Hello,

We supply above-ground pools and accessories to a large DIY chain. Next season we want to add a cordless robot that cleans pool floors. The chain reopens prices every autumn, so this has to be a cheap product that stays cheap. Expect every piece and bought part to be questioned. We plan on 50,000 a year.

Our customers have flat-floored pools of up to 50 m² and 2 m deep. They drop the robot in, leave it, and lift it out by hand or with a hook on a pole. It must turn back at walls by itself and not keep to one line. Liner folds 2 mm high must not stop it. It should hold 2 kg of wet leaves and sand, keep back grains over 0.2 mm, and be emptied without tools. When lifted, it should drain within 20 seconds.

The rating is 30 W at 11.1 V, with 50 minutes on a charge. It has to charge within 5 hours from the charger we already stock: 12.6 V, 1 A, with a 5.5 × 2.1 mm barrel plug. The electrics must be sealed to IP68 at 2 m, including after a day in the sun followed by cold water. Pool water is chlorinated and reaches 30 °C.

For the shelf and for older users, please stay within 400 × 400 mm in plan, 370 mm in height and 4 kg dry. Children will be near it, so fingers must not reach powered moving parts, and it must not run out of the water.

Which processes and suppliers you use is up to you.

Regards,
Purchasing, pool accessories

**Design reasoning**

## What the brief fixes

The charger's 12.6 V means three lithium-ion cells in series. The run needs 30 W × 0.83 h = 25 Wh. Three 18650 cells of 2.6 Ah hold 11.1 × 2.6 = 28.9 Wh, which leaves no power for a second large motor.

Load cases:
- **Depth:** 2 m of water gives 0.20 bar. Air that cools from 65 to 25 °C in the sealed case adds about 0.12 bar, so 0.32 bar presses from outside.
- **Lifting:** I allow 70 N at the handle, with dirt and part of the water still inside.
- **Travel:** at 0.25 m/s, a front of 0.34 × 0.17 m drags about ½ × 1000 × 0.058 × 0.25² = 1.8 N.

## Pushing and turning back with one motor

| Choice | Option | At the brief's limits | Result |
|---|---|---|---|
| Drive | Geared wheels | The flooded robot weighs an estimated 3 to 6 N. At a friction of 0.4 that grips 1.2 to 2.4 N, against 1.8 N of drag. It also needs another sealed shaft | Rejected |
| | Pump's own jet | 2.7 N, whatever the grip | Chosen |
| Reversing | Second pump | Its motor alone adds 0.23 kg to 3.6 kg, plus seals and a switch | Rejected |
| | Servo and wall sensor | Another shaft seal, more wiring | Rejected |
| | Hood released by the handle | Moulded pieces and two weights, no seal | Chosen |

Water enters through two floor slots, rises through a flat mesh and leaves through one of two opposed outlets. The slots are 200 × 12 mm each, so 1.5 l/s enters at 0.31 m/s, enough to carry sand upward.

## The pump

The impeller is 46 mm across with a 24 mm pitch. At 3,500 rpm it would move 1.4 m/s × 1,550 mm² = 2.2 l/s without slip; I count on 1.5 l/s. Through an outlet of about 34 × 24.5 mm that makes 1.8 m/s, and 1.5 kg/s × 1.8 m/s = 2.7 N.

Where each passage leaves the hood's chamber, four upright bars, moulded in one with the duct, keep fingers from the blades. They take about a fifth of the passage's width, and the 2.7 N leave out what that costs.

I estimate 0.050 N m at the shaft. A 550-size brushed motor gives 0.055 N m, direct, without a gearbox. Its own ball bearings carry the impeller.

## The handle that feels the wall

The fin is both handle and sensor. Drag leans it back while the robot moves, and two counterweights right it when a wall stops the robot. They weigh 1.1 N under water, on a 42 mm arm: 0.046 N m if the fin could lie flat, of which an estimated 0.035 N m is left after the fin's own weight. At 22° of lean that makes 0.035 × sin 22° = 0.013 N m.

Swirl drags the diverter hood round. Its pin wedges under a cam on the fin's pivot, leans the fin by 22° and drops on to a pallet. As the fin rises past about 15°, the pin goes free for half a turn and the jet reverses. I estimate that drag holds the fin from 0.12 m/s, half the travelling speed. A 3 s pump pause each minute reverses the robot where it meets no wall.

## Not keeping to one line

Each end has a roller in a swivelling fork, 18 mm outboard of its stem. The floor swings a leading fork to its far stop and a following one to its near stop at 1°. The far stops are at 3° in front and 2° behind, so the ways out and back curve differently: 144 / tan 3° = 2.75 m and 144 / tan 2° = 4.1 m, ignoring the following roller. A screw in one of three places changes the far stop.

## Keeping the electrics dry and cool

Motor, cells and board share one round case, and no cable leaves it. The lid's O-ring, 3 mm thick in a 2.3 mm gap, is squeezed radially by 23 %, so a bowed lid doesn't open it. Two lip seals guard the shaft.

The motor loses about 30 − 18 = 12 W. Through its bare face, 870 mm² of 3 mm plastic lid would need some 200 K. An aluminium plate and soft pad spread the heat over 2,900 mm², which needs 62 K in the lid and 5 K in the pad. That is still the tightest point of the drive: the water film and the motor's own inner rise come on top, so the plate must grow or the lid over it get thinner before release.

## Pieces, materials and processes

At 50,000 a year moulds pay, and plastic doesn't rust in pool water.

| Pieces | Material | Process | What it asks of the shape |
|---|---|---|---|
| Tray, rim, dome, top panel, latches, wheels | ASA, for sun | Injection moulding | Draft; walls of about 2 to 3 mm |
| Fin | PC | Injection moulding | Parted in its middle plane |
| Forks, sockets, rockers, hood | Acetal, for sliding and springing | Injection moulding | Slides for side holes, except in the rockers |
| Duct, shroud | ABS | Injection moulding | Passages open to the ends; grille bars where slide and core meet |
| Impeller | Glass-filled PP | Injection moulding | Blades that don't overlap |
| Case, lid | PC-ABS | Injection moulding | Round seal seats |
| Filter frame | PP | Moulded on to the mesh | One flat side |
| Tyres, lips | TPE | Injection moulding | Tyre moulded over the wheel |
| Meshes, gasket, pads, inlet flaps | Polyester, foam, silicone | Die cutting | Flat outlines |
| Ballast; motor plate | 316; aluminium | Stamping | One stroke |
| Counterweights | 316 | Turning | Plain bar |
| Rollers; wheel axles | PP; 316 | Injection moulding; cold heading | Slides for the waist; a round shank, its groove cut afterwards |

The main bought parts are the motor, pack with protection and thermistor, sealed switch and socket, seals, connectors, pins and stainless screws.

## Wiring

The board hangs under the lid. Five plugs, no two alike, connect it, and the leads to the case have loops so that the lid lifts clear before they are unplugged. Two electrodes in the case floor sense water.

## Assembly and service

The tray gets its ballast, flaps, meshes, lips, wheels and forks. The drive is closed, then pump, hood and duct go on top. It is screwed under the dome, which already holds the fin's pivots. Panel and rim follow, then filter and top go on the tray, and latches and fin come last.

The user opens two latches, lifts off the top and takes out the filter. Switch and charging socket are reached from below through the tray's central opening.

## Check against the brief

| Target | Verdict |
|---|---|
| 400 × 400 × 370 mm | Met: 350 × 340 × 329 mm, over bumper, hub caps and upright fin |
| 4 kg dry | Met: about 3.6 kg |
| 30 W, 50 minutes | To be tested: 28.9 Wh / 30 W = 58 min with new, full cells. A loss of 13 % uses up the margin, and the diode behind the charging socket already keeps the cells a little short of full. Aged to 80 %, they last 46 min, so the pack needs cells of over 3 Ah |
| Charge in 5 h | To be tested: 2.6 h at 1 A, plus the taper |
| Stocked charger | Met: 5.5 × 2.1 mm socket, three cells |
| 50 m² | To be tested: 0.2 m × 0.25 m/s × 3,000 s = 150 m², three times the floor, on a path that isn't planned |
| Turning at walls, changing line | To be tested; it rests on estimated drag and swirl |
| 2 mm folds | To be tested: the tray clears 11 mm; the lips clear 1 mm and must bend |
| 2 kg of dirt | To be tested with wet leaves |
| Grains over 0.2 mm | To be tested: the mesh has 0.18 mm openings, but the frame's outer edge seals plastic on plastic and needs a soft seal if it leaks |
| Draining in 20 s | To be tested; estimated at about 11 s |
| Lifting by hand or hook | To be tested: 35 N a leg presses only 35 / (2.9 × 4.2) = 2.9 MPa on the fin at its screw, but the pull also runs through pivots, rim screws and latches. The 70 N leave only 70 / 9.81 − 3.6 − 2 = 1.5 kg for water; the load with a full shell has to be worked out first |
| Emptying without tools | Met: two latches open by hand, then top and filter lift off |
| IP68 at 2 m | To be tested, at 0.32 bar. The pack must also be rated for 65 °C in the sun, as many cells allow only 60 °C |
| Chlorinated water at 30 °C | To be tested: acetal's life in chlorine, and the motor's face at 30 + 62 + 5 = 97 °C, as its protector trips at 100 °C; with the water film and the inner rise on top, plate or lid must change first |
| Fingers | Met for children from three years, whose test finger is 8.6 mm thick: the intake's guard narrows to gaps of under 6 mm. For younger ones it is 5.6 mm, so the guard's teeth must get thicker, and so must the duct's bars, which stop it by only 0.05 mm. Through an open outlet the blades are only about 60 mm away, within a finger's reach, so both passages of the duct have a fixed grille. Its bars have a pitch of 7 mm and are 1.45 mm thick at their thin edge, which leaves 7 − 1.45 = 5.55 mm. What it takes from the jet's 2.7 N and the motor's spare torque has to be tested |
| Not running in air | To be tested: the electrodes keep the motor off |
| Low price | Not costed; moulds and bought parts need quotes first |

Three more weak spots stay open. The motor has only a tenth of torque in hand, by estimate; if the pump takes more, it needs a flatter impeller pitch or a stronger motor. Nose-down, the release is estimated to work only to about 12°, which suits flat floors alone. And if someone folds the fin while a cam stands over the hood's pin, the pin's arm must spring down by up to 23 mm, which needs a life test.

design.py (build123d, millimetres) builds the pieces and their assembly, and ends with product, the parts list, where each made piece names the folder of its shop programs. Its other words: bodies: what moves as one, the first standing still; joins: how the copies of a body hold; joints: a tree, each at 0 in the pose drawn; after: joints that move first; holds_by: the pair that keeps a setting, or hand, or load; stops: copies that meet at the end of a range; followers: pushed along until they touch; rolls: how it runs on the floor; cables: drawn only; order: each copy with the way it comes from, and how far; show: about six seconds of the product at work; comes_out: pulls right out; along: threaded on before the wire is fixed; in_place: wound, tied or threaded where it sits; limbs: a latch, tab or flap that bends as part of its piece; carries: the load of its use; yearly: how many are made in a year; spec: the ratings, loads, sizes and flows of such a product; drives: what moves each axis. Part 1 of 3:

FILE: design.py
"""Cordless pool floor cleaner, driven by its own water jet. X is the way it travels, Z is up."""
import math
from collections import namedtuple
from functools import cache

from build123d import *


# ---- Outlines in plan: half length, half width, and the radii of end, corner and side
SKIRT = (175, 165, 650, 80, 1000)
DOME_FOOT = (161.5, 146, 570, 66, 3000)
PANEL = (118.5, 72, 600, 40, 290)
TUB = (164.5, 146.5, 450, 72, 3000)
TUB_END = (169.5, 140, 560, 30, 3000)
TUB_END_Y, TUB_END_BLEND = 100, 3  # the end walls stand out over this half width, with rounded edges

# ---- Dome: each crease is an outline, and its heights at even steps from the middle to the end
WALL = 2.5
DOME_Z = 78
PANEL_EDGE = (162, 159.5, 152.5, 141, 129)
CREASES = [
    ((160, 144.5, 570, 66, 3000), (124.5, 119, 104.5, 97, 93, 90.5, 87.5)),
    ((156, 136.5, 375, 69, 3000), (128, 123, 108.5, 100.5, 96, 92, 88.5)),
    ((150.5, 121, 205, 79, 3000), (140.5, 138, 129.5, 118, 106.5)),
    ((144, 101, 190, 85, 1500), (144, 141.5, 133.5, 120.5, 109)),
    ((137, 80.5, 180, 56, 380), (160.5, 158, 151, 138.5, 125)),
]
CREASE_BLEND = 1.5
BEARINGS = 96  # points round a crease
REBATE, DECK_W = 3, 22  # ledge under the top panel
POCKET_Y = (80, 97.5)
POCKET_FLOOR, POCKET_X, POCKET_SLOPE = 122, 33.5, 19
POCKET_SLOT = 10.5  # half length of the opening that the socket comes through
RIM_SCREWS = [(sx * x, sy * y) for x, y in ((78, 134), (146, 62)) for sx in (1, -1) for sy in (1, -1)]
DRIVE_SCREWS = [(sx * 58, sy * 56) for sx in (1, -1) for sy in (1, -1)]
DRIVE_BOSS_D = 9.5  # it clamps the duct on both sides of a slot
PANEL_SCREWS = [(sx * 82, sy * 47) for sx in (1, -1) for sy in (1, -1)]
PANEL_PAD_Z = (136, 143)
CAP_SCREW_X, CAP_SCREW_Y = 14, 105.5

# ---- Top panel: x, height of the crown, half width, height there, fullness of the section
PANEL_ROWS = [(0, 179.5, 72, 162.5, 2.2), (25, 178, 71, 161, 2.3), (50, 173.5, 68, 155.5, 2.6), (75, 166, 61, 147.5, 3.8), (100, 150, 50, 137, 5), (125, 128, 42, 121, 5)]
SEAM = 0.2
RECESS_X, RECESS_Y, RECESS_R, RECESS_DRAFT = (80.5, 114), 34.5, 13, 8  # at the recess's lowest level
RECESS_Z, RECESS_BLEND = 131, 1.2
FLOOR_CENTRE, FLOOR_R = (19, 38.5), 130  # the recess floor and the flap share one arc
FLAP_W, FLAP_TIP_X, FLAP_HINGE_X, FLAP_PIN_D, FLAP_PIN_Y = 37, 108, 70.5, 3.5, 23.5
FLAP_HINGE_Z = FLOOR_CENTRE[1] + math.sqrt((FLOOR_R - WALL / 2) ** 2 - (FLAP_HINGE_X - FLOOR_CENTRE[0]) ** 2)
FLAP_OPEN = 70
LINTEL_Z = 163.6

# ---- Rim
RIM_WALL = 2.8
RIM_ROUND = 3.5  # inside, where the bumper's slope meets its top
SKIRT_Z = 46
ARCH_Z, ARCH_R, ARCH_BLEND, ARCH_END = 36, 68, 22, 70
SKIRT_CUT_R = 50
RIM_OPENING = 15.5  # inside the dome's foot
DOME_GATE_W, GATE_POCKET = 12, 0.7  # the dome's gate lies under its foot, over a pocket of the rim at either end

# ---- Tray
TRAY_WALL = 3
TRAY_Z, FLANGE_Z, FILTER_Z = 11, 47, 60
TRAY_FLOOR = TRAY_Z + TRAY_WALL
TRAY_LEAN = 5.5
RING_R = 62.5
WELL_R, WELL_Y, FENDER_Y, FENDER_LIP_R = 43.5, 138, 163.3, 49.4
TOWER_R, TOWER_FRONT, TOWER_BAY_Y = 28.5, 163.5, 25
TOWER_ARCH = (22, 42)  # half width and height of the opening for the roller
SLEEVE_Z, SLEEVE_SLOT = 66, 5.4
TAB, TAB_R, TAB_Z, TAB_BARB_R = (2.3, 5), 7.6, 69, 2.9  # the tab that keeps a fork in: its section, and how far it and its barb stand from the stem's axis
INLET_X, INLET_Y, COLLAR_Z = (80, 92), 100, 24
STRIP_X, STRIP_SCREWS_Y = 99, (-85, 0, 85)
LIP_X, LIP_POST_Y, LIP_POST_D = 72, 60, 4
DRAIN_X, DRAIN_Y, DRAIN_Z, DRAIN_BAR = (112, 138), (38, 94), 19.5, 2.4  # the window, the top of its collar and its cross bars
DRAIN_SCREWS = [(sum(DRAIN_X) / 2, y) for y in (54, 78)]  # one in each cross bar
DRAIN_STUD_X, DRAIN_STUD_Y, DRAIN_STUD_D = 105.5, (44, 66, 92), 3
WELL_RIBS, WELL_RIB_R, WELL_RIB_H, WELL_BRACE_X = 8, 27, 6.3, 9  # ribs round the axle's boss, and the two braces behind it
BALLAST, BALLAST_Y, BALLAST_Z = (124, 54, 6), 100, 17

# ---- Side wheels and rollers
WHEEL_R, WHEEL_Y, WHEEL_W, TYRE_T = 40, 145, 23, 3
SPOKES, SPOKE_W, SPOKE_BEND, SPOKE_CLOCK = 6, 7, 32, 28
GROOVES, GROOVE = 24, (1.8, 0.9)  # width and depth
HUB_CAP_D, HUB_R = 24, 14
AXLE_D, AXLE_HEAD, AXLE_GROOVE_D = 6, (10, 2), 5  # groove for a DIN 6799 clip
HUB_Y = (146, 162)
ROLLER_X, ROLLER_R, ROLLER_W = 144, 20, 14
ROLLER_WAIST = (7, 1.2)  # width and depth, between its two rims
ROLLER_PIN_D, ROLLER_NECK_D = 6, 4.6
FORK_Y, FORK_W, STEM_D, THRUST_D = (7.5, 10.5), 18, 8, 10
FORK_PLATE, FORK_PLATE_Z = (9, 30.5, 30), (42.6, 45.6)  # its radius behind the stem and ahead of it, and the angle at which it widens
TRAIL = 18  # the floor swings a fork to its far stop while it leads, and to its near stop while it follows
STEM_X = ROLLER_X - TRAIL
# A limit screw, set in one of three bosses of the tray, stands in the fork's slot A, B or C. The forks turn to one side only,
# so that the ways out and back bend apart: on arcs of 2.1, 2.8 or 4.1 m radius.
STEER_SLOTS = {"A": (35, 4), "B": (0, 3), "C": (-35, 2)}  # the boss's bearing from the stem, and the fork's angle at the far stop
STEER_NEAR, STEER_R, STEER_BOSS_Z = 1, 26, 56
STEER_SET = {"front": "B", "rear": "C"}

# ---- Latches
LATCH_PIVOT = (153, 39)  # y, z
LATCH_FOOT_X, LUG_T, LATCH_PIN = (61.5, 77.5), 4, (3, 26)
LATCH_KNURL = (3.13, 4.6)
LATCH_EAR_X, LATCH_T, LATCH_GAP = (52, 66), 3, 0.4
LATCH_INNER = (32, 61.5)  # centre height and radius of the inner edge
LATCH_HEEL = (160.8, 5)  # where the round under each foot begins, and its radius
LATCH_TOP, LATCH_SEAT, LATCH_BEVEL = 1, 4, (2.5, 1)  # its top and the underside of its lip, below the dome's foot; the bevels on its top and on its legs
LATCH_NOSE = (152, 75.3)  # y, z: where the lead-in under each ear begins
# Each ear's barb rides 1.2 over a ridge on the bumper as the legs spring, with about 20 N at the crown, and comes to rest on the ridge's back.
LATCH_BARB_X, LATCH_BARB = (60.5, 65.5), (156.5, 73.3)  # y, z
RIDGE_X, RIDGE = (59.5, 66.5), [(155, 73), (160.3, 73.85), (161.9, 72.9)]  # y, z of its back, crest and foot
LATCH_OPEN = 113  # it lies on the floor

# ---- Fin, about its pivot
PIVOT_Z, FIN_SWING = 127, 55
FIN_OUTER, FIN_OUTER_Z = (95.5, 129, 700, 58, 135), 73
FIN_INNER, FIN_INNER_Z = (84, 97.5, 350, 42, 160), 58
FIN_FLANGES = (6.5, 4.2)  # half depths of the outer and the inner flange
FIN_RIBS, FIN_RIB_FIRST, FIN_RIB_STEP, FIN_RIB_W, FIN_RIB_H = 9, -21, 33, 2, 3.8
FIN_PADS, FIN_PAD_D = [(75, 146), (72, 168), (52, 185), (26, 192), (-4, 194), (-39, 185), (-42, 157), (-2, 163), (34, 160)], 6  # ejector pads on the web
SOCKET_Y, SOCKET_W, SOCKET_T, SOCKET_TOP, CROSS_SCREW_Z = 88, 13, 12.5, 31, 21
TENON, TENON_L, TENON_FLANGE, TENON_ROUND = 8, 20, 2.2, 1.1
JOURNAL_D = 9
ROCKER_Y = (73.5, 76.5)
PALLET_Y, EXIT_PALLET_R, EXIT_PALLET = 53, (12, 14.5), (115, 161)  # from +X toward +Z
CAM_AT, CAM_R = (18.2, 18), 10.5  # the entry pallet is a round cam: its distance and angle from the pivot
WEIGHT_D, WEIGHT_L, WEIGHT_BORE, WEIGHT_ARM = 20, 34, 10, 42
WEIGHT_Y, WEIGHT_SEAT = 77.3, (13, 17)  # it seats on a ring, clear of its spigot's rounded root

# ---- Sealed drive
CASE_WALL, CASE_R, CASE_Z, LID_Z = 3, 60, 17, 90
CASE_FLOOR, LID_TOP = CASE_Z + CASE_WALL, LID_Z + CASE_WALL
CASE_FLANGE_R, LID_SCREWS, CORD = 68, 8, 3
LID_RING, GLAND_R, GLAND_L, LID_SPIGOT_L = 113, (56.8, 59.1), 4, 7  # an O-ring 113 x 3 is squeezed between the lid's spigot and the case
MOTOR_D, MOTOR_L, MOTOR_Z = 35.8, 57, 84.5
MOTOR_HOLES, MOTOR_PILOT, SHAFT_D = 25, 13, 3.175  # face of a 550-size motor
DRIVE_PIN, DRIVE_PIN_Z, SHAFT_END_Z = (1.5, 8), 108, 117
PLATE, PLATE_SCREW_Y = (48, 76, 2), 24  # it also spreads the motor's heat
HEAT_PAD_T = 4  # squeezed by an eighth between plate and lid
LIP_SEAL, LIP_SEAL_Z, LIP_SEAL_PRESS = (10, 4), 92, 0.2  # the bore is 10 H8, and the seal's jacket carries the allowance, as in ISO 6194
PACK, PACK_X = (19, 68, 56), -34  # three 18650 cells
CRADLE_Y, SHIELD_Z = 22, 70  # the ribs round the cells, and the wall that screens them from the motor's heat
PAD, PAD_CORNER = (18, 56, 8), 3  # squeezed by a third
SWITCH_AT, SWITCH_D, PORT_AT, PORT_D, PORT_FLATS, GASKET = (31, 21), 19, (32, -21), 12, 11, 0.8
ELECTRODES, ELECTRODE_SEAT = [(-2, 44), (-2, -44)], 0.8
BOARD_R, BOARD_NOTCH_R, BOARD_BACK, BOARD_T, BOARD_Z = 52, 21, -16, 1.6, 73.6
BOARD_SCREWS = [(45, 0), (-8, 44), (-8, -44)]
Plug = namedtuple("Plug", "at pins pitch hole offset body")  # the row of pins is offset from the body's middle
PLUGS = {  # no two are alike
    "battery": Plug((-4, 31), 3, 3.96, 1.7, 0.55, (11.8, 8.5, 16.5)),  # JST VH
    "switch": Plug((9, 42), 2, 3.96, 1.7, 0.55, (7.9, 8.5, 16.5)),  # JST VH
    "motor": Plug((23.5, 35.5), 2, 5, 1.8, 0, (10.2, 5.2, 19)),  # XT30
    "charger": Plug((19, -40), 2, 2.5, 1, 0.55, (7.4, 5.8, 11)),  # JST XH
    "electrodes": Plug((7, -44), 2, 2, 0.75, 0.55, (5.9, 4.5, 8)),  # JST PH
}

# ---- Pump
IMPELLER_R, IMPELLER_HUB_R, IMPELLER_Z, BLADES, BLADE_PITCH, BLADE_SPAN, BLADE_T = 23, 6.5, 106, 4, 24, 66, 2
THROAT_R, THROAT_Z = IMPELLER_R + 0.8, 121
SHROUD_R, SHROUD_Z, SHROUD_SCREW_R = 28.8, (107, 130), 40
GUARD_TEETH, GUARD_R = 24, (28, 36)  # they bar the intake to fingers, and centre the shroud on a ring of the lid
HOOD_R, HOOD_Z, HOOD_MOUTH, HOOD_PIN_R, HOOD_PIN_D = 34.4, (125.5, 159.3), 46, 64.5, 3
HOOD_REST, HOOD_TOOTH = -28, 15  # its angle with the pin on a cam, and the arc of the tooth behind the pin, which keeps that cam lifted
HOOD_ARM_R, HOOD_ARM_W, HOOD_ARM_ARC = 45.5, (7, 12), (85, 128, 155)  # the leaf that carries the pin: middle radius, widths at tip and root, bearings of its tip and of its root's two edges
SPIGOT_D, SPIGOT_TIP_D, SPIGOT_TIP_Z, HOOD_LIFT = 7, 1.6, 130.5, 0.4  # the hood turns on it over its mouth's whole height, and the pump lifts it against the tip
VANES, VANE_R, VANE_Z = (-70, 0, 70, 180), 16, 131.5
PADDLES, PADDLE_R, PADDLE_Z = (210, 270, 330), (35.6, 52), 113.5
DUCT_Z, DUCT_R, DUCT_Y, DUCT_ROOF, DUCT_END = 130, 35.1, 16.5, 157, 104
GRILLE_Y, GRILLE_W, GRILLE_X = (-10.5, -3.5, 3.5, 10.5), 1.8, (24, 42)  # bars that bar each passage to fingers, with gaps of 5.6 at most

# ---- Filter
FILTER_T, FRAME_W, MESH_T = 4, 10, 0.3
FILTER_RING, FILTER_RIB_X, FILTER_RIB_W = (61, 70), 29, 7
FILTER_GATE, FILTER_GATE_HOLE = (75, 0), 6  # the frame is gated under a rib, through a hole in the mesh
BEAD_R, BEAD_H = (65.8, 68), 2  # the raised rim on the ring
CASE_SKIRT_R, DRIVE_GASKET, DRIVE_GASKET_NIP = 66, (116, 139, 5), 0.8  # bead and skirt each sink that far into the foam: 32 %, and 20 to 44 % as the mouldings stray
DRIVE_GASKET_Z = FILTER_Z + FILTER_T + BEAD_H - DRIVE_GASKET_NIP

# ---- Thread-forming screws: diameter, pilot hole, clearance hole, boss
SMALL, LARGE = (2.9, 2.3, 3.2, 6.5), (3.5, 2.8, 3.9, 7.6)

# ---- Moulding
SHUT_LEAN = 3.5  # where steel shuts on steel
THICK_ROUND, THIN_ROUND, RIB_ROUND = 1.5, 1.2, 0.75  # inside corners: between walls of 3, between walls of 2.5, and at the roots of ribs

CUT, KEEP = Mode.SUBTRACT, Mode.INTERSECT
HALF_TURN = Rot(0, 0, 180)


# ======== Shapes that the pieces are built from
def slope(degrees):
    return math.tan(math.radians(degrees))


def polar(r, degrees):
    return r * math.cos(math.radians(degrees)), r * math.sin(math.radians(degrees))


def both_ends(*shapes):
    return [*shapes, *(HALF_TURN * s for s in shapes)]


def box(x0, x1, y0, y1, z0, z1):
    return Solid.make_box(abs(x1 - x0), abs(y1 - y0), abs(z1 - z0), Plane((min(x0, x1), min(y0, y1), min(z0, z1))))


def ruled(*wires):
    return Solid.make_loft(wires, ruled=True)


def frame(x0, x1, y0, y1, z, r=0):
    wire = Wire.make_polygon([(x0, y0, z), (x1, y0, z), (x1, y1, z), (x0, y1, z)])
    return wire.fillet_2d(r, wire.vertices()) if r else wire


def block(x0, x1, y0, y1, z0, z1, draft=1.0, r=0):
    """A block that has these sizes at z0 and narrows toward z1."""
    d = abs(z1 - z0) * slope(draft)
    if r:
        return ruled(frame(x0, x1, y0, y1, z0, r), frame(x0 + d, x1 - d, y0 + d, y1 - d, z1, r - d))
    plane = Plane((x0, y1 if z1 > z0 else y0, z0), x_dir=(1, 0, 0), z_dir=(0, z0 - z1, 0))
    return Solid.make_wedge(x1 - x0, abs(z1 - z0), y1 - y0, d, d, x1 - x0 - d, y1 - y0 - d, plane)


def peg(d, z0, z1, at=(0, 0), draft=0.75):
    """A round peg of diameter d at z0 that narrows toward z1."""
    plane, h = Plane((*at, z0), x_dir=(1, 0, 0), z_dir=(0, 0, z1 - z0)), abs(z1 - z0)
    return Solid.make_cone(d / 2, d / 2 - h * slope(draft), h, plane) if draft else Solid.make_cylinder(d / 2, h, plane)


def rod(d, start, end, draft=0):
    """The same between any two points."""
    way = Vector(end) - Vector(start)
    return Plane(start, z_dir=way) * peg(d, 0, way.length, draft=draft)


def turned(*profile, angle=360):
    """The profile (radius, height) revolved about Z."""
    return Solid.revolve(Face(Wire.make_polygon([(r, 0, z) for r, z in profile])), angle, Axis.Z)


def across(outline, y0, y1):
    """An outline (x, z), or a wire in the XZ plane, extruded along Y."""
    wire = outline if isinstance(outline, Wire) else Wire.make_polygon([(x, 0, z) for x, z in outline])
    return Solid.extrude(Pos(0, y0, 0) * Face(wire), (0, y1 - y0, 0))


def along(outline, x0, x1):
    """An outline (y, z) extruded along X."""
    return Solid.extrude(Face(Wire.make_polygon([(x0, y, z) for y, z in outline])), (x1 - x0, 0, 0))


def mouth(d, z, way, at=(0, 0), size=0.4):
    """The lead-in of a hole that opens at z and runs up (way 1) or down (-1)."""
    return peg(d + 2 * size + 0.2, z - 0.1 * way, z + (size + 0.3) * way, at, 45)


def pilot(screw, z0, z1, at):
    """The drafted hole for a thread-forming screw that enters at z0."""
    return peg(screw[1] + 0.1, z0, z1, at, 0.6)


def corners(part, where, inside=True):
    """The part's sharp inside edges, or its outside ones, whose middles lie where the test says."""
    normals = {}
    for face in part.faces():
        for edge in face.edges().filter_by(lambda e: e.length > 0.01 and where(e @ 0.5)):
            normals.setdefault(edge, []).append(face.normal_at(edge @ 0.5))
    return [edge for edge, (a, *b) in normals.items() if b and a.dot(b[0]) < 0.65 and (a.cross(b[0]).dot(edge % 0.5) < 0) == inside]


def at_level(z, where=lambda p: True):
    return lambda p: abs(p.Z - z) < 0.01 and where(p)


def off_axis(p, x=0):
    """How far a point lies from the upright axis at x or at -x."""
    return math.hypot(abs(p.X) - x, p.Y)


def oval_arcs(plan, inset=0):
    """Centre, radius and angles of the end, corner and side arcs in the first quadrant."""
    a, b, end, corner, side = (size - inset for size in plan)
    p, q = Vector(a - end, 0), Vector(0, b - side)
    gap, way = (q - p).length, (q - p).normalized()
    along = ((end - corner) ** 2 - (side - corner) ** 2 + gap**2) / (2 * gap)
    k = p + way * along + Vector(-way.Y, way.X) * math.sqrt((end - corner) ** 2 - along**2)
    first, second = (math.degrees(math.atan2((k - c).Y, (k - c).X)) for c in (p, q))
    return (p, end, 0, first), (k, corner, first, second), (q, side, second, 90)


def oval(plan, inset, z, drop=None):
    """The outline at height z. With drop, its sides rise over the wheel arches, that far under the dome's foot."""
    end, corner, side = oval_arcs(plan, inset)

    def at(arc, angle, sx, sy):
        p = arc[0] + Vector(*polar(arc[1], angle))
        return Vector(sx * p.X, sy * p.Y, z)

    def bow(arc, a, b, sx, sy):
        return Edge.make_three_point_arc(*(at(arc, t, sx, sy) for t in (a, (a + b) / 2, b)))

    edges, turn = [], math.degrees(math.acos(ARCH_END / side[1]))
    for s in (1, -1):
        edges += [bow(end, -end[3], end[3], s, s), bow(corner, corner[2], corner[3], s, s)]
        if drop is None:
            edges.append(bow(side, side[2], 180 - side[2], s, s))
        else:
            hump = [(-s * x, s * (side[0].Y + math.sqrt(side[1] ** 2 - x * x)), z + rise) for x, rise in arch_rise(drop)]
            edges += [bow(side, side[2], turn, s, s), even_spline(hump), bow(side, turn, side[2], -s, s)]
        edges.append(bow(corner, corner[3], corner[2], -s, s))
    return Wire(edges)


def even_spline(points):
    return Edge.make_spline(points, parameters=list(range(len(points))))


def arch_rise(drop):
    """Points (x, rise) of the wheel arch: a round top, blended into the level on both sides."""
    r, blend, level = ARCH_R - drop, ARCH_BLEND + drop, DOME_Z - drop
    foot = math.sqrt((r + blend) ** 2 - (level + blend - ARCH_Z) ** 2)

    def rise(x):
        if x >= foot or level <= SKIRT_Z:
            return 0
        return ARCH_Z + math.sqrt(r * r - x * x) - level if x < foot * r / (r + blend) else blend - math.sqrt(blend**2 - (foot - x) ** 2)

    return [(x, rise(abs(x))) for x in (ARCH_END * k / 20 for k in range(-20, 21))]


def under_arch(drop, reach=260):
    """Everything under the dome's foot line, lowered by drop."""
    z = DOME_Z - drop
    rest = [(ARCH_END, 0, z), (reach, 0, z), (reach, 0, -60), (-reach, 0, -60), (-reach, 0, z), (-ARCH_END, 0, z)]
    hump = even_spline([(x, 0, z + rise) for x, rise in arch_rise(drop)])
    return across(Wire([hump, *Wire.make_polygon(rest, close=False).edges()]), -reach, reach)


def taper(plan, *levels):
    """The outline lofted through levels (z, inset)."""
    return ruled(*(oval(plan, inset, z) for z, inset in levels))


def height(heights, t):
    """A smooth curve through heights at even steps from t = 0, where it is level, to t = 1."""
    h = [heights[1], *heights, 2 * heights[-1] - heights[-2]]
    k = min(int(abs(t) * (len(heights) - 1)), len(heights) - 2)
    u, (a, b, c, d) = abs(t) * (len(heights) - 1) - k, h[k:k + 4]
    return b + u * (c - a + u * (2 * a - 5 * b + 4 * c - d + u * (3 * (b - c) + d - a))) / 2


def crease(plan, heights, inset=0, drop=0):
    """Points round one crease of the dome."""
    arcs, points = oval_arcs(plan, inset), []
    for k in range(BEARINGS):
        x, y = polar(1, 360 * k / BEARINGS)
        way = Vector(abs(x) * plan[0], abs(y) * plan[1]).normalized()
        centre, r, *_ = next((a for a in arcs[:2] if way.cross(a[0] + Vector(*polar(a[1], a[3]))).Z >= 0), arcs[2])
        p = way * (way.dot(centre) + math.sqrt(way.dot(centre) ** 2 - centre.length**2 + r * r))
        points.append(Vector(math.copysign(p.X, x), math.copysign(p.Y, y), height(heights, p.X / plan[0]) - drop))
    return points


def ring(points):
    """A smooth closed line through the points, in four quarters."""
    n, edges = len(points) // 4, []
    for k in range(0, len(points), n):
        ways = [(points[(i + 1) % len(points)] - points[i - 1]) / 2 for i in (k, (k + n) % len(points))]
        edges.append(Edge.make_spline((points * 2)[k:k + n + 1], ways, parameters=list(range(n + 1)), scale=False))
    return Wire(edges)


# ======== Dome
@cache
def dome_body(depth):
    """The terraced body, solid, that far under the dome's skin."""
    rows = [crease(DOME_FOOT, (DOME_Z - 3,) * 2), *(crease(*c) for c in CREASES), crease(PANEL, PANEL_EDGE)]
    blends = [CREASE_BLEND] * len(CREASES)
    if depth:

        def normal(j, k):
            run = rows[j][(k + 1) % BEARINGS] - rows[j][k - 1] + rows[j + 1][(k + 1) % BEARINGS] - rows[j + 1][k - 1]
            return run.cross(rows[j + 1][k] - rows[j][k]).normalized()

        def sunk(j, k):
            a, b = normal(j - 1, k), normal(j, k)
            return rows[j][k] - (a + b) * (depth / (1 + a.dot(b)))

        rows = [crease(DOME_FOOT, (DOME_Z - 3 - depth,) * 2, depth - 0.2), *([sunk(j, k) for k in range(BEARINGS)] for j in range(1, len(rows) - 1)), crease(PANEL, PANEL_EDGE, -depth, depth + 0.6)]
    top = [rows[-1], crease(PANEL, PANEL_EDGE, 0.1 - 0.8 * depth, REBATE + depth), crease(PANEL, PANEL_EDGE, DECK_W + depth, REBATE + depth), crease(PANEL, (170 - depth,) * 2, DECK_W + 4 + depth)]
    faces, last = [Face(ring(rows[0])), Face(ring(top[-1]))], rows[0]
    for before, row, after, blend in zip(rows, rows[1:], rows[2:], blends):
        start, end = ([p + (q - p) * min(blend / (q - p).length, 0.4) for p, q in zip(row, other)] for other in (before, after))
        middle = [(a + b + p * 2) / 4 for a, b, p in zip(start, end, row)]
        faces += Shell.make_loft([ring(last), ring(start)], True).faces() + Shell.make_loft([ring(start), ring(middle), ring(end)]).faces()
        last = end
    faces += Shell.make_loft([ring(r) for r in (last, *top)], True).faces()
    return Solid(Shell(faces))


def pocket(grow, top=175):
    """The pocket for a leg of the fin, on the +Y side."""
    z, (y0, y1) = POCKET_FLOOR - grow, POCKET_Y
    x, rise = POCKET_X + 0.7 * grow, top - z
    wide, lean = x + rise * slope(POCKET_SLOPE), 0.6
    room = ruled(frame(-x, x, y0 + lean - grow, y1 - lean + grow, z, 1.5 + grow), frame(-wide, wide, y0 - 0.3 - grow, y1 + 0.3 + grow, top, 1.5 + grow))
    return room if grow else room.fillet(THIN_ROUND, room.edges().group_by(Axis.Z)[0])


def journal_notch():
    """The upper halves of a socket's two bearings, open downward."""
    r, low = JOURNAL_D / 2 + 0.25, POCKET_FLOOR - WALL - 1
    foot = r + (PIVOT_Z - low) * slope(SHUT_LEAN)
    sides = Wire.make_polygon([(r, 0, PIVOT_Z), (foot, 0, low), (-foot, 0, low), (-r, 0, PIVOT_Z)], close=False)
    top = Edge.make_three_point_arc((-r, 0, PIVOT_Z), (0, 0, PIVOT_Z + r), (r, 0, PIVOT_Z))
    return across(Wire([*sides.edges(), top]), POCKET_Y[0] - 4, POCKET_Y[1] + 4)


def boss(screw, z0, z1, at, d=None):
    """A boss with its drafted pilot hole right through, the mouth at z0."""
    hole, d = screw[1], d or screw[3]
    way, grow, r = math.copysign(1, z1 - z0), abs(z1 - z0) * slope(0.6), hole / 2 + 0.05
    return Pos(*at) * turned((r + 0.4, z0), (d / 2, z0), (d / 2 + grow, z1), (r - grow, z1), (r, z0 + 0.4 * way))


def pivot_window():
    """The opening in a pocket's floor, with the bearings."""
    return journal_notch() + box(-POCKET_SLOT, POCKET_SLOT, POCKET_Y[0] + 0.8, POCKET_Y[1] - 0.8, POCKET_FLOOR - WALL - 1, POCKET_FLOOR + 2)


def dome_bosses():
    """Bosses for the rim, the drive and the pivot caps."""
    caps = both_ends(*(boss(SMALL, POCKET_FLOOR - WALL, 155, (x, CAP_SCREW_Y)) for x in (CAP_SCREW_X, -CAP_SCREW_X)))
    return [*(boss(SMALL, DOME_Z, 125, at) for at in RIM_SCREWS), *(boss(LARGE, DUCT_Z + WALL, 160, at, DRIVE_BOSS_D) for at in DRIVE_SCREWS), *caps]


def dome_opening():
    """The opening under the top panel, round the tabs for its screws."""
    with BuildPart() as opening:
        add(taper(PANEL, (110, 2.7), (180, 2.7)))
        add([peg(22, 105, 185, (x, y + math.copysign(4, y)), 0) for x, y in DRIVE_SCREWS], mode=CUT)
        add([peg(20, 105, 185, (x + math.copysign(1.5, x), y + math.copysign(4.5, y)), 0) for x, y in PANEL_SCREWS], mode=CUT)
    return opening.part


@cache
def make_dome():
    with BuildPart() as room:
        add(dome_body(WALL))
        add([*both_ends(pocket(WALL)), *dome_bosses()], mode=CUT)
    with BuildPart() as dome:
        add(dome_body(0))
        add([under_arch(0), dome_opening(), *both_ends(pocket(0))], mode=CUT)
        add(room.part, mode=CUT)
        add([peg(8.5, *PANEL_PAD_Z, at, 0) for at in PANEL_SCREWS])
        fillet(corners(dome.part, lambda p: any(LARGE[0] < math.dist(at, (p.X, p.Y)) < DRIVE_BOSS_D / 2 + 1 for at in DRIVE_SCREWS + PANEL_SCREWS)), RIB_ROUND)
        fillet(corners(dome.part, lambda p: p.Z > PIVOT_Z + 8 and abs(p.Y) > POCKET_Y[0] - WALL - 1 and math.dist((CAP_SCREW_X, CAP_SCREW_Y), (abs(p.X), abs(p.Y))) > SMALL[0]), RIB_ROUND)  # round the pockets and their bosses
        add([*both_ends(pivot_window()), *(peg(SMALL[2], 125, 150, at, 0) for at in PANEL_SCREWS)], mode=CUT)
    return dome.part


# ======== Top panel and outlet flaps
@cache
def under_panel(depth):
    """Everything under the panel's crowned face, lowered by depth."""
    sections, reach = [], 1.25
    for k in range(1 - len(PANEL_ROWS), len(PANEL_ROWS)):
        x, crown, wide, edge, full = PANEL_ROWS[abs(k)]
        points = []
        for s in (reach * i / 8 for i in range(-8, 9)):
            fall = (crown - edge) * (abs(s) ** full if abs(s) < 1 else 1 + full * (abs(s) - 1))
            steep = (crown - edge) * full * min(abs(s), 1) ** (full - 1) / wide
            points.append(Vector(math.copysign(x, k), s * wide, crown - fall - depth * math.hypot(1, steep, (x / 125) ** 2)))
        a, b = points[0], points[-1]
        sections.append(Wire([even_spline(points), *Wire.make_polygon([b, (b.X, b.Y, 90), (a.X, a.Y, 90), a], close=False).edges()]))
    return Solid.make_loft(sections)


def under_ledge(reach=200):
    """Everything under the ledge that the panel's edge stands on."""
    a = PANEL[0]
    points = [(x, 0, height(PANEL_EDGE, x / a) - REBATE + SEAM) for x in (a * k / 16 for k in range(-17, 18))]
    (x, _, z) = points[-1]
    rest = Wire.make_polygon([(x, 0, z), (reach, 0, z), (reach, 0, 80), (-reach, 0, 80), (-reach, 0, z), (-x, 0, z)], close=False)
    return across(Wire([even_spline(points), *rest.edges()]), -reach, reach)


def under_floor(depth):
    """Everything under the arc of the +X recess's floor, lowered by depth."""
    x, z = FLOOR_CENTRE
    return rod(2 * (FLOOR_R - depth), (x, -60, z), (x, 60, z))


def recess(grow):
    """The recess round the +X outlet."""
    (x0, x1), z, top = RECESS_X, RECESS_Z - grow, 180
    flare, y = (top - z) * slope(RECESS_DRAFT), RECESS_Y + grow
    return ruled(frame(x0 - grow, x1 + grow, -y, y, z, RECESS_R + grow), frame(x0 - grow - flare, x1 + grow + flare, -y - flare, y + flare, top, RECESS_R + grow)) - under_floor(grow)


def flap_outline(play, inner, outer):
    """The flap's curved plate, from its hinge to its tip, between two depths under the floor's arc."""
    x, z = FLOOR_CENTRE
    start = math.degrees(math.acos((FLAP_HINGE_X - x) / (FLOOR_R - WALL / 2)))
    end = math.degrees(math.acos((FLAP_TIP_X - x) / FLOOR_R) - play / FLOOR_R)
    sector = turned((FLOOR_R - inner, -FLAP_W / 2 - play), (FLOOR_R - outer, -FLAP_W / 2 - play), (FLOOR_R - outer, FLAP_W / 2 + play), (FLOOR_R - inner, FLAP_W / 2 + play), angle=start - end)
    return Pos(x, 0, z) * Rot(90, 0, 0) * Rot(0, 0, end) * sector


def hinge_notch():
    return block(FLAP_HINGE_X - 2.2, RECESS_X[0] + 1, -FLAP_W / 2 - 0.6, FLAP_W / 2 + 0.6, 148, LINTEL_Z, 0.6)


@cache
def make_panel():
    plug = taper(PANEL, (120, SEAM), (185, SEAM + 0.9))
    with BuildPart() as room:
        add(under_panel(WALL))
        add(taper(PANEL, (115, SEAM + 2.2), (186, SEAM + 3.3)), mode=KEEP)
        add(both_ends(recess(WALL)), mode=CUT)
        add([boss(SMALL, PANEL_PAD_Z[1], 170, at) for at in PANEL_SCREWS], mode=CUT)
        for y in (FLAP_PIN_Y - 2, 2 - FLAP_PIN_Y):  # ribs that keep the flaps' pins down
            add(both_ends(block(FLAP_HINGE_X - 4, RECESS_X[0] - 4, y - 1, y + 1, 175, FLAP_HINGE_Z + FLAP_PIN_D / 2 + 0.3, 0.6)), mode=CUT)
    with BuildPart() as panel:
        add(under_panel(0))
        add(plug, mode=KEEP)
        add(room.part, mode=CUT)
        add(under_ledge() - taper(PANEL, (100, 3.1), (180, 3.1)).cut(box(-70, 70, -90, 90, 90, 190)), mode=CUT)
        add(both_ends(recess(0)), mode=CUT)
        add(both_ends(hinge_notch(), flap_outline(0.4, WALL + 1.5, -0.5)), mode=CUT)
        crown = max(panel.faces(), key=lambda f: f.area * f.normal_at().Z)
        fillet([e for wire in crown.inner_wires() for e in wire.edges()], RECESS_BLEND)
    return panel.part


@cache
def make_outlet_flap():
    """About its hinge."""
    with BuildPart() as flap:
        add(Pos(-FLAP_HINGE_X, 0, -FLAP_HINGE_Z) * flap_outline(0, WALL, 0))
        fillet([e for e in flap.edges().filter_by(GeomType.LINE) if e.center().X > 20 and e.length < 2 * WALL], 3)
        add(rod(FLAP_PIN_D - 0.1, (0, -FLAP_PIN_Y, 0), (0, FLAP_PIN_Y, 0)))
    return flap.part


# ======== Rim
def end_walls(*levels):
    """The tray's two prouder end walls and what lies between them, lofted through levels (z, inset)."""
    way = math.copysign(0.5, levels[-1][0] - levels[0][0])
    beyond = [(levels[0][0] - way, levels[0][1]), *levels[1:-1], (levels[-1][0] + way, levels[-1][1])]
    bay = ruled(*(frame(-200, 200, inset - TUB_END_Y, TUB_END_Y - inset, z) for z, inset in beyond))
    return taper(TUB_END, *levels).intersect(bay)[0]


def tub(*levels):
    """The tray's whole outline through the same levels."""
    return taper(TUB, *levels) + end_walls(*levels)


def notches(*levels):
    """What the wheel wells and roller towers take out of the filter, through levels (z, growth)."""
    x = math.sqrt((WELL_R + TRAY_WALL) ** 2 - (FILTER_Z - WHEEL_R) ** 2) + 0.8
    well = ruled(*(frame(-x - g, x + g, WELL_Y - TRAY_WALL - 0.6 - g, 190, z) for z, g in levels))
    bay = ruled(*(frame(ROLLER_X, 200, -TOWER_BAY_Y - g, TOWER_BAY_Y + g, z) for z, g in levels))
    tower = ruled(*(Wire.make_circle(TOWER_R + g, Plane((ROLLER_X, 0, z), x_dir=(1, 0, 0))) for z, g in levels))
    return both_ends(well, tower + bay)


def filter_outline(z0, inset0, z1, inset1):
    way = math.copysign(1, z1 - z0)
    return tub((z0, inset0), (z1, inset1)).cut(*notches((z0 - way, inset0), (z1 + way, inset1)))


@cache
def rim_body(depth):
    """The bumper, solid, that far under its skin."""
    flat, d = DOME_Z - SKIRT_Z, depth
    rings = [oval(SKIRT, d, SKIRT_Z - d, flat)]
    for plan, inset, drop in ((SKIRT, 0.7 + d, 8 + 0.4 * d), (SKIRT, 3.7 + 0.4 * d, 5 + d), (SKIRT, 7.5, 5 + d), (DOME_FOOT, 0.6 * d - 3.5, 3 + d), (DOME_FOOT, 0.6 * d - 1.2, d), (DOME_FOOT, 54 + d, d)):
        rings.append(oval(plan, inset, DOME_Z - drop, drop))
    return ruled(*rings, oval(DOME_FOOT, 56 + d, 118 - d, flat))


def rim_opening():
    with BuildPart() as opening:
        add(taper(DOME_FOOT, (60, RIM_OPENING), (130, RIM_OPENING)))
        add(both_ends(peg(2 * TOWER_R + 10, 55, 135, (ROLLER_X, 0), 0)), mode=CUT)  # roofs over the roller towers
        add([peg(12, 55, 135, at, 0) for at in RIM_SCREWS], mode=CUT)
    return opening.part


def skirt_cut():
    return rod(2 * SKIRT_CUT_R, (0, 156, WHEEL_R), (0, 175, WHEEL_R))


def ridge():
    """The ridge for the +X ear of the +Y latch."""
    (back, _), (foot, _), low = RIDGE[0], RIDGE[-1], DOME_Z - 8.2
    section = along([(back, DOME_Z - 6.5), *RIDGE, (foot + 0.1, low), (foot - 1.5, low)], *RIDGE_X)
    return section.intersect(block(*RIDGE_X, 140, 180, low, DOME_Z, 2))[0]


def gate_pocket():
    """Room for what is left of the dome's gate, at the +X end."""
    x, y = DOME_FOOT[0] - 0.2, DOME_GATE_W / 2 + 1.5
    return block(x - WALL - 0.2, x, -y, y, DOME_Z + 0.1, DOME_Z - GATE_POCKET, 5)


@cache
def make_rim():
    low, ceiling = FILTER_Z + FILTER_T, DOME_Z - RIM_WALL
    inside_rib = filter_outline(low, 2, 110, 2).solid().is_inside
    with BuildPart() as rib:  # presses the filter onto the tray
        add(filter_outline(low, 1, 110, 0.25))
        add(filter_outline(low - 1, 2.6, 111, 3.4), mode=CUT)
    with BuildPart() as room:
        add(rim_body(RIM_WALL))
        fillet(corners(room.part, lambda p: ceiling - 0.1 < p.Z < ARCH_Z + ARCH_R, inside=False), RIM_ROUND)
        add(rib.part, mode=CUT)
    with BuildPart() as lip:  # locates the dome
        add(taper(DOME_FOOT, (DOME_Z - 1, WALL + 0.5), (DOME_Z + 2.5, WALL + 1.2)))
        add(taper(DOME_FOOT, (DOME_Z - 2, WALL + 2.6), (DOME_Z + 3, WALL + 2.4)), mode=CUT)
        add(box(-ARCH_END - 2, ARCH_END + 2, -170, 170, 70, 90), mode=CUT)
    with BuildPart() as rim:
        add(rim_body(0))
        add([rim_opening(), *both_ends(skirt_cut())], mode=CUT)
        add(room.part, mode=CUT)
        # the rib's roots: round the roller towers, over the wheels, along the sides and along the ends
        fillet(corners(rim.part, at_level(ceiling, lambda p: abs(p.Y) < 1)), RIB_ROUND)
        fillet(corners(rim.part, lambda p: abs(p.X) < 1 and abs(p.Y) > WELL_Y - 5 and p.Z > DOME_Z), THIN_ROUND)
        fillet(corners(rim.part, lambda p: abs(p.Y) > TUB_END_Y and abs(p.X) > WELL_R + 1 and low + 8 < p.Z < DOME_Z - 1 and inside_rib(p)), RIB_ROUND)
        fillet(corners(rim.part, lambda p: TOWER_R + 2 < abs(p.Y) < TUB_END_Y - 6 and low + 6 < p.Z < low + 7), RIB_ROUND)
        add([lip.part, *both_ends(ridge(), ridge().mirror(Plane.YZ))])
        add([*(peg(SMALL[2], 70, 80, at, 0) for at in RIM_SCREWS), *both_ends(gate_pocket())], mode=CUT)
    return rim.part


# ======== Tray
def well(grow, y0, y1):
    """The room for the +Y wheel between y0 and y1."""

    def section(y):
        r = WELL_R + grow + (y - FENDER_Y) * slope(0.75)
        sides = Wire.make_polygon([(r, y, WHEEL_R), (r + 0.9, y, 0), (-r - 0.9, y, 0), (-r, y, WHEEL_R)], close=False)
        return Wire([*sides.edges(), Edge.make_three_point_arc((-r, y, WHEEL_R), (0, y, WHEEL_R + r), (r, y, WHEEL_R))])

    return ruled(section(y0), section(y1))


def well_back(y):
    """Everything outside the leaning back wall of the +Y well, which stands at y on the axle."""
    lean = slope(0.6) * 60
    return Solid.extrude(Face(Wire.make_polygon([(-70, y - lean, WHEEL_R - 60), (-70, y + lean, WHEEL_R + 60), (-70, 200, WHEEL_R + 60), (-70, 200, WHEEL_R - 60)])), (140, 0, 0))


def well_ribs():
    """The ribs round the +Y axle's boss."""
    rib = across([(0, -1), (WELL_RIB_R, -1), (WELL_RIB_R - 0.3, 1.5), (AXLE_D + 3, WELL_RIB_H), (0, WELL_RIB_H)], -2, 2).intersect(block(-1, 50, -1.15, 1.15, -1, 10))[0]
    return [Plane((0, WELL_Y, WHEEL_R), x_dir=(1, 0, 0), z_dir=(0, 1, 0)) * r for r in round_the_wheel(rib, WELL_RIBS)]


def steering_boss(slot):
    """Where the limit screw stands for that slot of the +X fork."""
    x, y = polar(STEER_R, STEER_SLOTS[slot][0])
    return STEM_X + x, y


def tower_hollows():
    """What is open from below at the +X roller."""
    front, (half, top), low = TOWER_FRONT, TOWER_ARCH, 5
    bore = peg(2 * TOWER_R + 1.2, low, FLANGE_Z, (ROLLER_X, 0)) - block(front - TRAY_WALL, 190, -40, 40, FLANGE_Z + 1, low - 1, 0.6)
    bay = block(front - 0.3, 190, -TOWER_BAY_Y - 0.5, TOWER_BAY_Y + 0.5, low, FLANGE_Z, 0.7)
    arch = Solid.extrude(Face(Wire([Edge.make_ellipse(top - low, half, Plane((front - 7, 0, low), x_dir=(0, 0, 1), z_dir=(1, 0, 0)))])), (10, 0, 0))
    return [bore, bay, arch]


def stem_bore():
    """The bore for the +X fork's stem, with the slot under the tab's barb, which flares downward between sleeve and tab."""
    low, top, half, x = FLANGE_Z - 1, SLEEVE_Z + 0.2, SLEEVE_SLOT / 2, STEM_X + TAB_R
    flare = block(x - 2.3, x, -half - 0.05, half + 0.05, top, low, -SHUT_LEAN, 0.3)
    return peg(STEM_D + 0.4, low, top, (STEM_X, 0), 0.6) + [block(STEM_X, x - 1, -half - 0.2, half + 0.2, low, top, 0.6), flare]


def fork_tab():
    """The snap tab of the +X fork. It leans toward the stem, and has a ramp under its barb."""
    (thick, wide), x, tip, under = TAB, STEM_X + TAB_R, STEM_X + TAB_BARB_R, SLEEVE_Z + 0.5
    sections = []
    for z, narrow in ((FLANGE_Z + 1, 0), (TAB_Z, 0.2)):
        face = x + (SLEEVE_Z + 0.2 - z) * slope(SHUT_LEAN)
        sections.append(frame(face, face + thick - narrow, narrow - wide / 2, wide / 2 - narrow, z))
    barb = across([(x + 1, under), (tip + 1.7, under), (tip, TAB_Z - 0.8), (tip, TAB_Z), (x + 1, TAB_Z)], 0.3 - wide / 2, wide / 2 - 0.3)
    return ruled(*sections) + barb


def inlet_slot():
    (x0, x1) = INLET_X
    return block(x0 - 0.6, x1 + 0.6, -INLET_Y - 0.6, INLET_Y + 0.6, TRAY_Z - 1, COLLAR_Z + 1, 2.5, 4)


def ring_hole():
    return peg(2 * RING_R + 1.2, TRAY_Z - 1, FILTER_Z + 2)

def lugs():
    """The four lugs of the +Y latch."""
    (y, z), (x0, x1), out = LATCH_PIVOT, LATCH_FOOT_X, []
    for x in (x0 - 0.4 - LUG_T, x1 + 0.4, -x0 + 0.4, -x1 - 0.4 - LUG_T):
        lug = block(x - 0.1, x + LUG_T + 0.1, y - 11.5, y + 4.2, FLANGE_Z + 1, z - 4.2, 0.7)
        out.append(lug.fillet(3.5, [lug.edges().filter_by(Axis.X).group_by(Axis.Z)[0].sort_by(Axis.Y)[-1]]))
    return out


def drain_outline(grow):
    """From x to x and from y to y, that far outside the +X drain's window."""
    return DRAIN_X[0] - grow, DRAIN_X[1] + grow, DRAIN_Y[0] - grow, DRAIN_Y[1] + grow


def drain_panes(z0, z1):
    """The three openings of the +X drain, which narrow from z0 toward z1."""
    with BuildPart() as panes:
        add(block(*drain_outline(0), z0, z1, 1, 3))
        for x, y in DRAIN_SCREWS:
            add([block(x - 20, x + 20, y - DRAIN_BAR / 2, y + DRAIN_BAR / 2, z1, z0), peg(SMALL[3] + 0.3, z1, z0, (x, y), 1)], mode=CUT)
    return panes.solids()


def tray_room():
    """The room for the dirt."""
    t, (x0, x1), top = TRAY_WALL, INLET_X, FILTER_Z + 1
    with BuildPart() as room:
        add(tub((TRAY_FLOOR, TRAY_LEAN + t - 0.4), (FLANGE_Z, t), (top, t - 0.25)))
        add(peg(2 * (RING_R + t) + 1.2, TRAY_Z, top + 1), mode=CUT)
        add(both_ends(peg(2 * (TOWER_R + t) + 1.2, TRAY_Z, top + 1, (ROLLER_X, 0)), block(TOWER_FRONT - 8, 190, -TOWER_BAY_Y - t - 0.6, TOWER_BAY_Y + t + 0.6, TRAY_Z, top + 1, 0.7)), mode=CUT)
        add(both_ends(well(t, WELL_Y - 6, 150).intersect(well_back(WELL_Y - t))[0]), mode=CUT)
        # the collars of the inlets and the drains
        add(both_ends(block(x0 - WALL - 0.4, x1 + WALL + 0.4, -INLET_Y - WALL - 0.4, INLET_Y + WALL + 0.4, TRAY_Z, COLLAR_Z, 2, 6.5)), mode=CUT)
        add(both_ends(block(*drain_outline(WALL + 0.1), TRAY_Z, DRAIN_Z, 1, 3 + WALL)), mode=CUT)
        fillet(corners(room.part, lambda p: p.Z < FILTER_Z, inside=False), THICK_ROUND)
        # the bosses and ribs of the clamp strips and the ballast, and the braces behind the axles
        add(both_ends(*(peg(SMALL[3] + 0.3, TRAY_Z, COLLAR_Z, (STRIP_X, y)) for y in STRIP_SCREWS_Y), *(block(x1 + 1, STRIP_X, y - 1, y + 1, TRAY_Z, COLLAR_Z, 0.6) for y in STRIP_SCREWS_Y)), mode=CUT)
        add(both_ends(peg(LARGE[3] + 0.3, TRAY_Z, BALLAST_Z + BALLAST[2] - 0.5, (0, BALLAST_Y)), *(block(x - 1, x + 1, BALLAST_Y - 24, BALLAST_Y + 24, TRAY_Z, BALLAST_Z) for x in (-50, -8, 8, 50))), mode=CUT)
        add(both_ends(*(peg(3.9, TRAY_Z, BALLAST_Z + BALLAST[2], (x, BALLAST_Y + BALLAST[1] / 2 + 2.1)) for x in (-36, 36))), mode=CUT)
        add(both_ends(*(block(x - 1.35, x + 1.35, BALLAST_Y + BALLAST[1] / 2 + 0.5, WELL_Y, TRAY_Z, FILTER_Z - 2, 0.55) for x in (WELL_BRACE_X, -WELL_BRACE_X))), mode=CUT)
        fillet(corners(room.part, lambda p: abs(p.X) < STRIP_X + SMALL[3] and p.Z < FILTER_Z, inside=False), RIB_ROUND)
    return room.part


def floor_holes():
    """Holes through the floor at the +X end."""
    z0, z1 = TRAY_Z - 1, TRAY_FLOOR + 1
    drain = [*drain_panes(DRAIN_Z + 0.5, z0), *(pilot(SMALL, DRAIN_Z, TRAY_Z + 1.2, at) + mouth(SMALL[1], DRAIN_Z, -1, at) for at in DRAIN_SCREWS)]
    return [*drain, *(peg(DRAIN_STUD_D + 0.1, z0, z1, (DRAIN_STUD_X, y), 0) for y in DRAIN_STUD_Y), *(peg(LIP_POST_D + 0.1, z0, z1, (LIP_X, y), 0) for y in (LIP_POST_Y, -LIP_POST_Y))]


def axle_hole():
    return rod(AXLE_D + 0.2, (0, WELL_Y - TRAY_WALL - 1, WHEEL_R), (0, HUB_Y[0] + 1, WHEEL_R))


def latch_pin_hole(side):
    return rod(LATCH_PIN[0] + 0.05, (LATCH_FOOT_X[0] - LUG_T - 2, side * LATCH_PIVOT[0], LATCH_PIVOT[1]), (LATCH_FOOT_X[1] + LUG_T + 2, side * LATCH_PIVOT[0], LATCH_PIVOT[1]))


def end_wall_edge():
    """What the round takes off the +Y edge of the +X end wall."""

    def section(z, inset):
        (centre, r, *_), blend = oval_arcs(TUB_END, inset)[0], TUB_END_BLEND
        y = TUB_END_Y - inset - blend
        middle = Vector(centre.X + math.sqrt((r - blend) ** 2 - y * y), y, z)
        start = math.degrees(math.asin(y / (r - blend)))
        bow = [middle + Vector(*polar(blend + 0.02, angle)) for angle in (start, (start + 90) / 2, 90)]
        return Wire([Edge.make_three_point_arc(*bow), *Wire.make_polygon([bow[2], bow[2] + (0, 2), middle + (blend + 2, blend + 2), bow[0] + (2, 0), bow[0]], close=False).edges()])

    return ruled(section(TRAY_Z + 0.2, TRAY_LEAN - 0.01), section(FLANGE_Z, 0))


@cache
def make_tray():
    t, deck = TRAY_WALL, FLANGE_Z + TRAY_WALL
    with BuildPart() as fender:
        add(well(t, WELL_Y - 6, FENDER_Y))
        add(rod(2 * FENDER_LIP_R, (0, FENDER_Y - WALL, WHEEL_R), (0, FENDER_Y, WHEEL_R)))
        add(well_back(WELL_Y - t), mode=KEEP)
        add(box(-70, 70, 100, 200, -30, FLANGE_Z), mode=CUT)
        fillet(corners(fender.part, lambda p: p.Z > deck), THIN_ROUND)
    levels = (TRAY_Z, TRAY_LEAN + 2.6), (TRAY_Z + 0.8, TRAY_LEAN + 0.7), (TRAY_Z + 3, TRAY_LEAN - 0.45), (FLANGE_Z, 0), (FILTER_Z, 0.25)
    with BuildPart() as cup:  # over the +X roller
        add([peg(2 * TOWER_R, FILTER_Z + 1, deck, (ROLLER_X, 0)), block(ROLLER_X, 180, -TOWER_BAY_Y, TOWER_BAY_Y, FILTER_Z + 1, deck, 0.7)])
        add(taper(TUB_END, (FLANGE_Z, t), (FILTER_Z + 2, t - 0.3)), mode=KEEP)
        fillet(corners(cup.part, lambda p: p.Z < FILTER_Z, inside=False), THICK_ROUND)
    with BuildPart() as tray:
        add([taper(TUB, *levels), taper(SKIRT, (FLANGE_Z, RIM_WALL + 0.7), (deck, RIM_WALL + 0.8))])
        fillet(corners(tray.part, at_level(FLANGE_Z)), THICK_ROUND)
        add(end_walls(*levels).cut(*both_ends(end_wall_edge(), end_wall_edge().mirror(Plane.XZ))))
        fillet(corners(tray.part, at_level(deck)), THICK_ROUND)
        add(both_ends(*lugs()))
        fillet(corners(tray.part, lambda p: abs(p.X) < LATCH_FOOT_X[1] + 2 * LUG_T), RIB_ROUND)
        add(both_ends(fender.part))
        add(tray_room(), mode=CUT)
        add(ring_hole(), mode=CUT)
        add(both_ends(well(0, WELL_Y - 3, 175).intersect(well_back(WELL_Y))[0] - rod(AXLE_D + 6.2, (0, WELL_Y - 2, WHEEL_R), (0, HUB_Y[0] - 0.3, WHEEL_R), 1)), mode=CUT)
        fillet(corners(tray.part, lambda p: abs(abs(p.Y) - WELL_Y) < 1 and abs(p.X) < WELL_R + 1 and p.Z > TRAY_FLOOR), THICK_ROUND)  # in the wells, and round the axles' bosses
        add(both_ends(*well_ribs()))
        fillet(corners(tray.part, lambda p: abs(abs(p.Y) - WELL_Y) < 1 and AXLE_D + 3 < math.hypot(p.X, p.Z - WHEEL_R) < WELL_RIB_R + 1), RIB_ROUND)
        for hollow in tower_hollows():
            add(both_ends(hollow), mode=CUT)
        fillet(corners(tray.part, at_level(FLANGE_Z, lambda p: off_axis(p, ROLLER_X) < TOWER_R + 1)), THICK_ROUND)
        add(both_ends(cup.part), mode=CUT)
        # for each fork a sleeve, a snap tab and the limit screw's three bosses
        add(both_ends(peg(STEM_D + 5.4, deck - 1, SLEEVE_Z, (STEM_X, 0)), fork_tab(), *(peg(SMALL[3], deck - 1, STEER_BOSS_Z, steering_boss(slot)) for slot in STEER_SLOTS)))
        fillet(corners(tray.part, at_level(deck, lambda p: off_axis(p, STEM_X) > 2 * TAB_R and off_axis(p, ROLLER_X) < TOWER_R)), RIB_ROUND)
        add(both_ends(*(pilot(SMALL, STEER_BOSS_Z, FLANGE_Z - 1, at) + mouth(SMALL[1], STEER_BOSS_Z, -1, at) for at in map(steering_boss, STEER_SLOTS))), mode=CUT)
        add(both_ends(stem_bore(), inlet_slot(), axle_hole(), latch_pin_hole(1), latch_pin_hole(-1), *floor_holes()), mode=CUT)
        add(both_ends(*(pilot(SMALL, COLLAR_Z + 1, TRAY_FLOOR - 0.5, (STRIP_X, y)) for y in STRIP_SCREWS_Y), pilot(LARGE, COLLAR_Z, TRAY_FLOOR - 1.5, (0, BALLAST_Y))), mode=CUT)
    return tray.part


# ======== Latch
def latch_plate(inset0, inset1):
    """The band between two offsets of the bumper's outline, on the +Y side."""
    return (taper(SKIRT, (20, inset0), (120, inset0)) - taper(SKIRT, (19, inset1), (121, inset1))).intersect(box(-90, 90, 140, 180, 21, 119))[0]


def latch_heel():
    """What the round under the +Y latch's feet takes away."""
    (y, r), z = LATCH_HEEL, LATCH_PIVOT[1] - 4
    sides = Wire.make_polygon([(0, y, z), (0, y, z - 40), (0, 200, z - 40), (0, 200, z + r + 2), (0, y + r + 2, z + r + 2), (0, y + r, z + r)], close=False)
    bow = Edge.make_three_point_arc((0, y + r, z + r), (0, y + r * math.sqrt(0.5), z + r - r * math.sqrt(0.5)), (0, y, z))
    return Solid.extrude(Pos(-120, 0, 0) * Face(Wire([*sides.edges(), bow])), (240, 0, 0))


def latch_groove():
    """The room for the ridge, between the +X ear's barb and the plate."""
    (y, z), top, plate = LATCH_BARB, DOME_Z - LATCH_SEAT + 0.2, SKIRT[1] - 1.3
    return along([(y + 0.3, z), (y + 1.9, top), (plate, top), (plate, z - 0.5), (y + 0.3, z - 0.5)], RIDGE_X[0] - 0.5, 90)


@cache
def make_latch():
    """About its pivot, closed, on the +Y side."""
    (y, z), (x0, x1), (ear0, ear1), (bevel, side) = LATCH_PIVOT, LATCH_FOOT_X, LATCH_EAR_X, LATCH_BEVEL
    low, face, level, edge = z - 4, -LATCH_GAP - LATCH_T, DOME_Z - LATCH_TOP, Axis((0, SKIRT[1] - 3, DOME_Z - LATCH_SEAT), (1, 0, 0))
    seat = under_arch(LATCH_SEAT).rotate(edge, -1)
    skin = ruled(*(oval(SKIRT, inset, DOME_Z - drop, drop) for inset, drop in ((face - 3, LATCH_TOP + bevel + 3), (face + bevel + 1, LATCH_TOP - 1))))
    ends = [Vector(x, SKIRT[1] - face - x * x / (2 * SKIRT[4]), h) for x, h in ((x1 + 1, z - 1), (ear1 - 0.7, level))]
    leg_bevel = ruled(*(Wire.make_polygon([c + (1, 1), c + (-side - 1, 1), c + (1, -side - 1)]) for c in ends))
    with BuildPart() as ear:
        with BuildSketch(Plane.XY.offset(DOME_Z - 8)) as plan:
            Polygon((ear0 - 4, 160), (ear0 + 5, LATCH_NOSE[0]), (ear1 - 0.5, LATCH_NOSE[0]), (ear1, 164), (ear0 - 4, 164.5), align=None)
            fillet(plan.vertices().group_by(Axis.Y)[0], 3)
        extrude(amount=20)
        add(seat - box(*LATCH_BARB_X, 140, LATCH_BARB[0] + 2, 60, 90), mode=CUT)
        with BuildSketch(Plane.YZ):  # the lead-in flattens toward the barb, as the force grows
            with BuildLine():
                barb, nose = Vector(LATCH_BARB), Vector(LATCH_NOSE)
                RadiusArc(nose, barb - (0.3, 0), -12)
                Polyline(barb - (0.3, 0), barb + (2.5, 0), barb + (2.5, -5), nose + (-1, -8), nose + (-1, 1), nose)
            make_face()
        extrude(amount=90, mode=CUT)
    with BuildPart() as foot:
        add(Plane.XZ * block(x0 + 0.1, x1 - 0.1, low + 0.05, z + 3.95, -y - 11, 3.8 - y, 0.8))
        fillet(foot.edges().filter_by(Axis.X).group_by(Axis.Y)[0], 3.5)
        add(Plane.XZ * block(x0 + 3.2, x1 - 3.2, low + 2, z + 6, 5 - y, -y - 9.7), mode=CUT)
        add(rod(LATCH_PIN[0] + 0.2, (x0 - 1, y, z), (x1 + 1, y, z)), mode=CUT)
    with BuildPart() as latch:
        add(latch_plate(face, -LATCH_GAP))
        add(latch_plate(-1, 4.5) - seat)  # lip along the arch
        add([ear.part, ear.part.mirror(Plane.YZ)])
        add(under_arch(LATCH_TOP).rotate(edge, 1), mode=KEEP)
        add(under_arch(LATCH_TOP - 0.5) - under_arch(LATCH_TOP + bevel + 2) - skin, mode=CUT)
        add(across([(-x1, low), (x1, low), (x1, z + 2), (ear1, level - 2), (ear1, 120), (-ear1, 120), (-ear1, level - 2), (-x1, z + 2)], 140, 180), mode=KEEP)
        add([leg_bevel, leg_bevel.mirror(Plane.YZ)], mode=CUT)
        add(rod(2 * LATCH_INNER[1], (0, 140, LATCH_INNER[0]), (0, 180, LATCH_INNER[0])), mode=CUT)
        add([foot.part, foot.part.mirror(Plane.YZ)])
        add([latch_heel(), latch_groove(), latch_groove().mirror(Plane.YZ)], mode=CUT)
    with BuildPart() as placed:
        add(Pos(0, -y, -z) * latch.part)
    return placed.part


# ======== Side wheel, along its axle from the inner face
HUB_RIM_R = WHEEL_R - TYRE_T
SPOKE_BACK = WHEEL_W - 12
CAP_LEG_R, CAP_SEAT = 9.6, WHEEL_W - 1.2
CAP_HOOK = SPOKE_BACK - CAP_SEAT - 0.25


def spoke_window(grow, z):
    """The outline of one window between two curved spokes."""
    with BuildSketch() as gap:
        Circle(HUB_RIM_R - 2.2 + min(grow, 0.5))
        Circle(HUB_R + 1 - grow, mode=CUT)
        with Locations((HUB_RIM_R - 3, SPOKE_BEND)):
            Circle(SPOKE_BEND - SPOKE_W / 2 + grow, mode=KEEP)
        with Locations(Rot(0, 0, 360 / SPOKES) * Pos(HUB_RIM_R - 3, SPOKE_BEND)):
            Circle(SPOKE_BEND + SPOKE_W / 2 - grow, mode=CUT)
    wire = gap.faces().sort_by(SortBy.AREA)[-1].outer_wire()
    return Pos(0, 0, z) * wire.fillet_2d(2 + min(grow, 0.5), wire.vertices())


def round_the_wheel(shape, count):
    return [Rot(0, 0, 360 * k / count) * shape for k in range(count)]


def wheel_blank():
    return turned((0, 1), (HUB_RIM_R, 1), (HUB_RIM_R - 0.3, WHEEL_W - 1.2), (HUB_RIM_R - 2.6, WHEEL_W - 1.2), (HUB_RIM_R - 11, WHEEL_W - 2.4), (HUB_R, CAP_SEAT), (0, CAP_SEAT))


def spoke_windows():
    return round_the_wheel(ruled(spoke_window(-0.15, SPOKE_BACK - 0.5), spoke_window(0.1, WHEEL_W)), SPOKES)


def cap_slots():
    return both_ends(block(CAP_LEG_R - 2.8, CAP_LEG_R + 0.2, -3, 3, WHEEL_W, HUB_Y[1] - WHEEL_Y - 2.5))
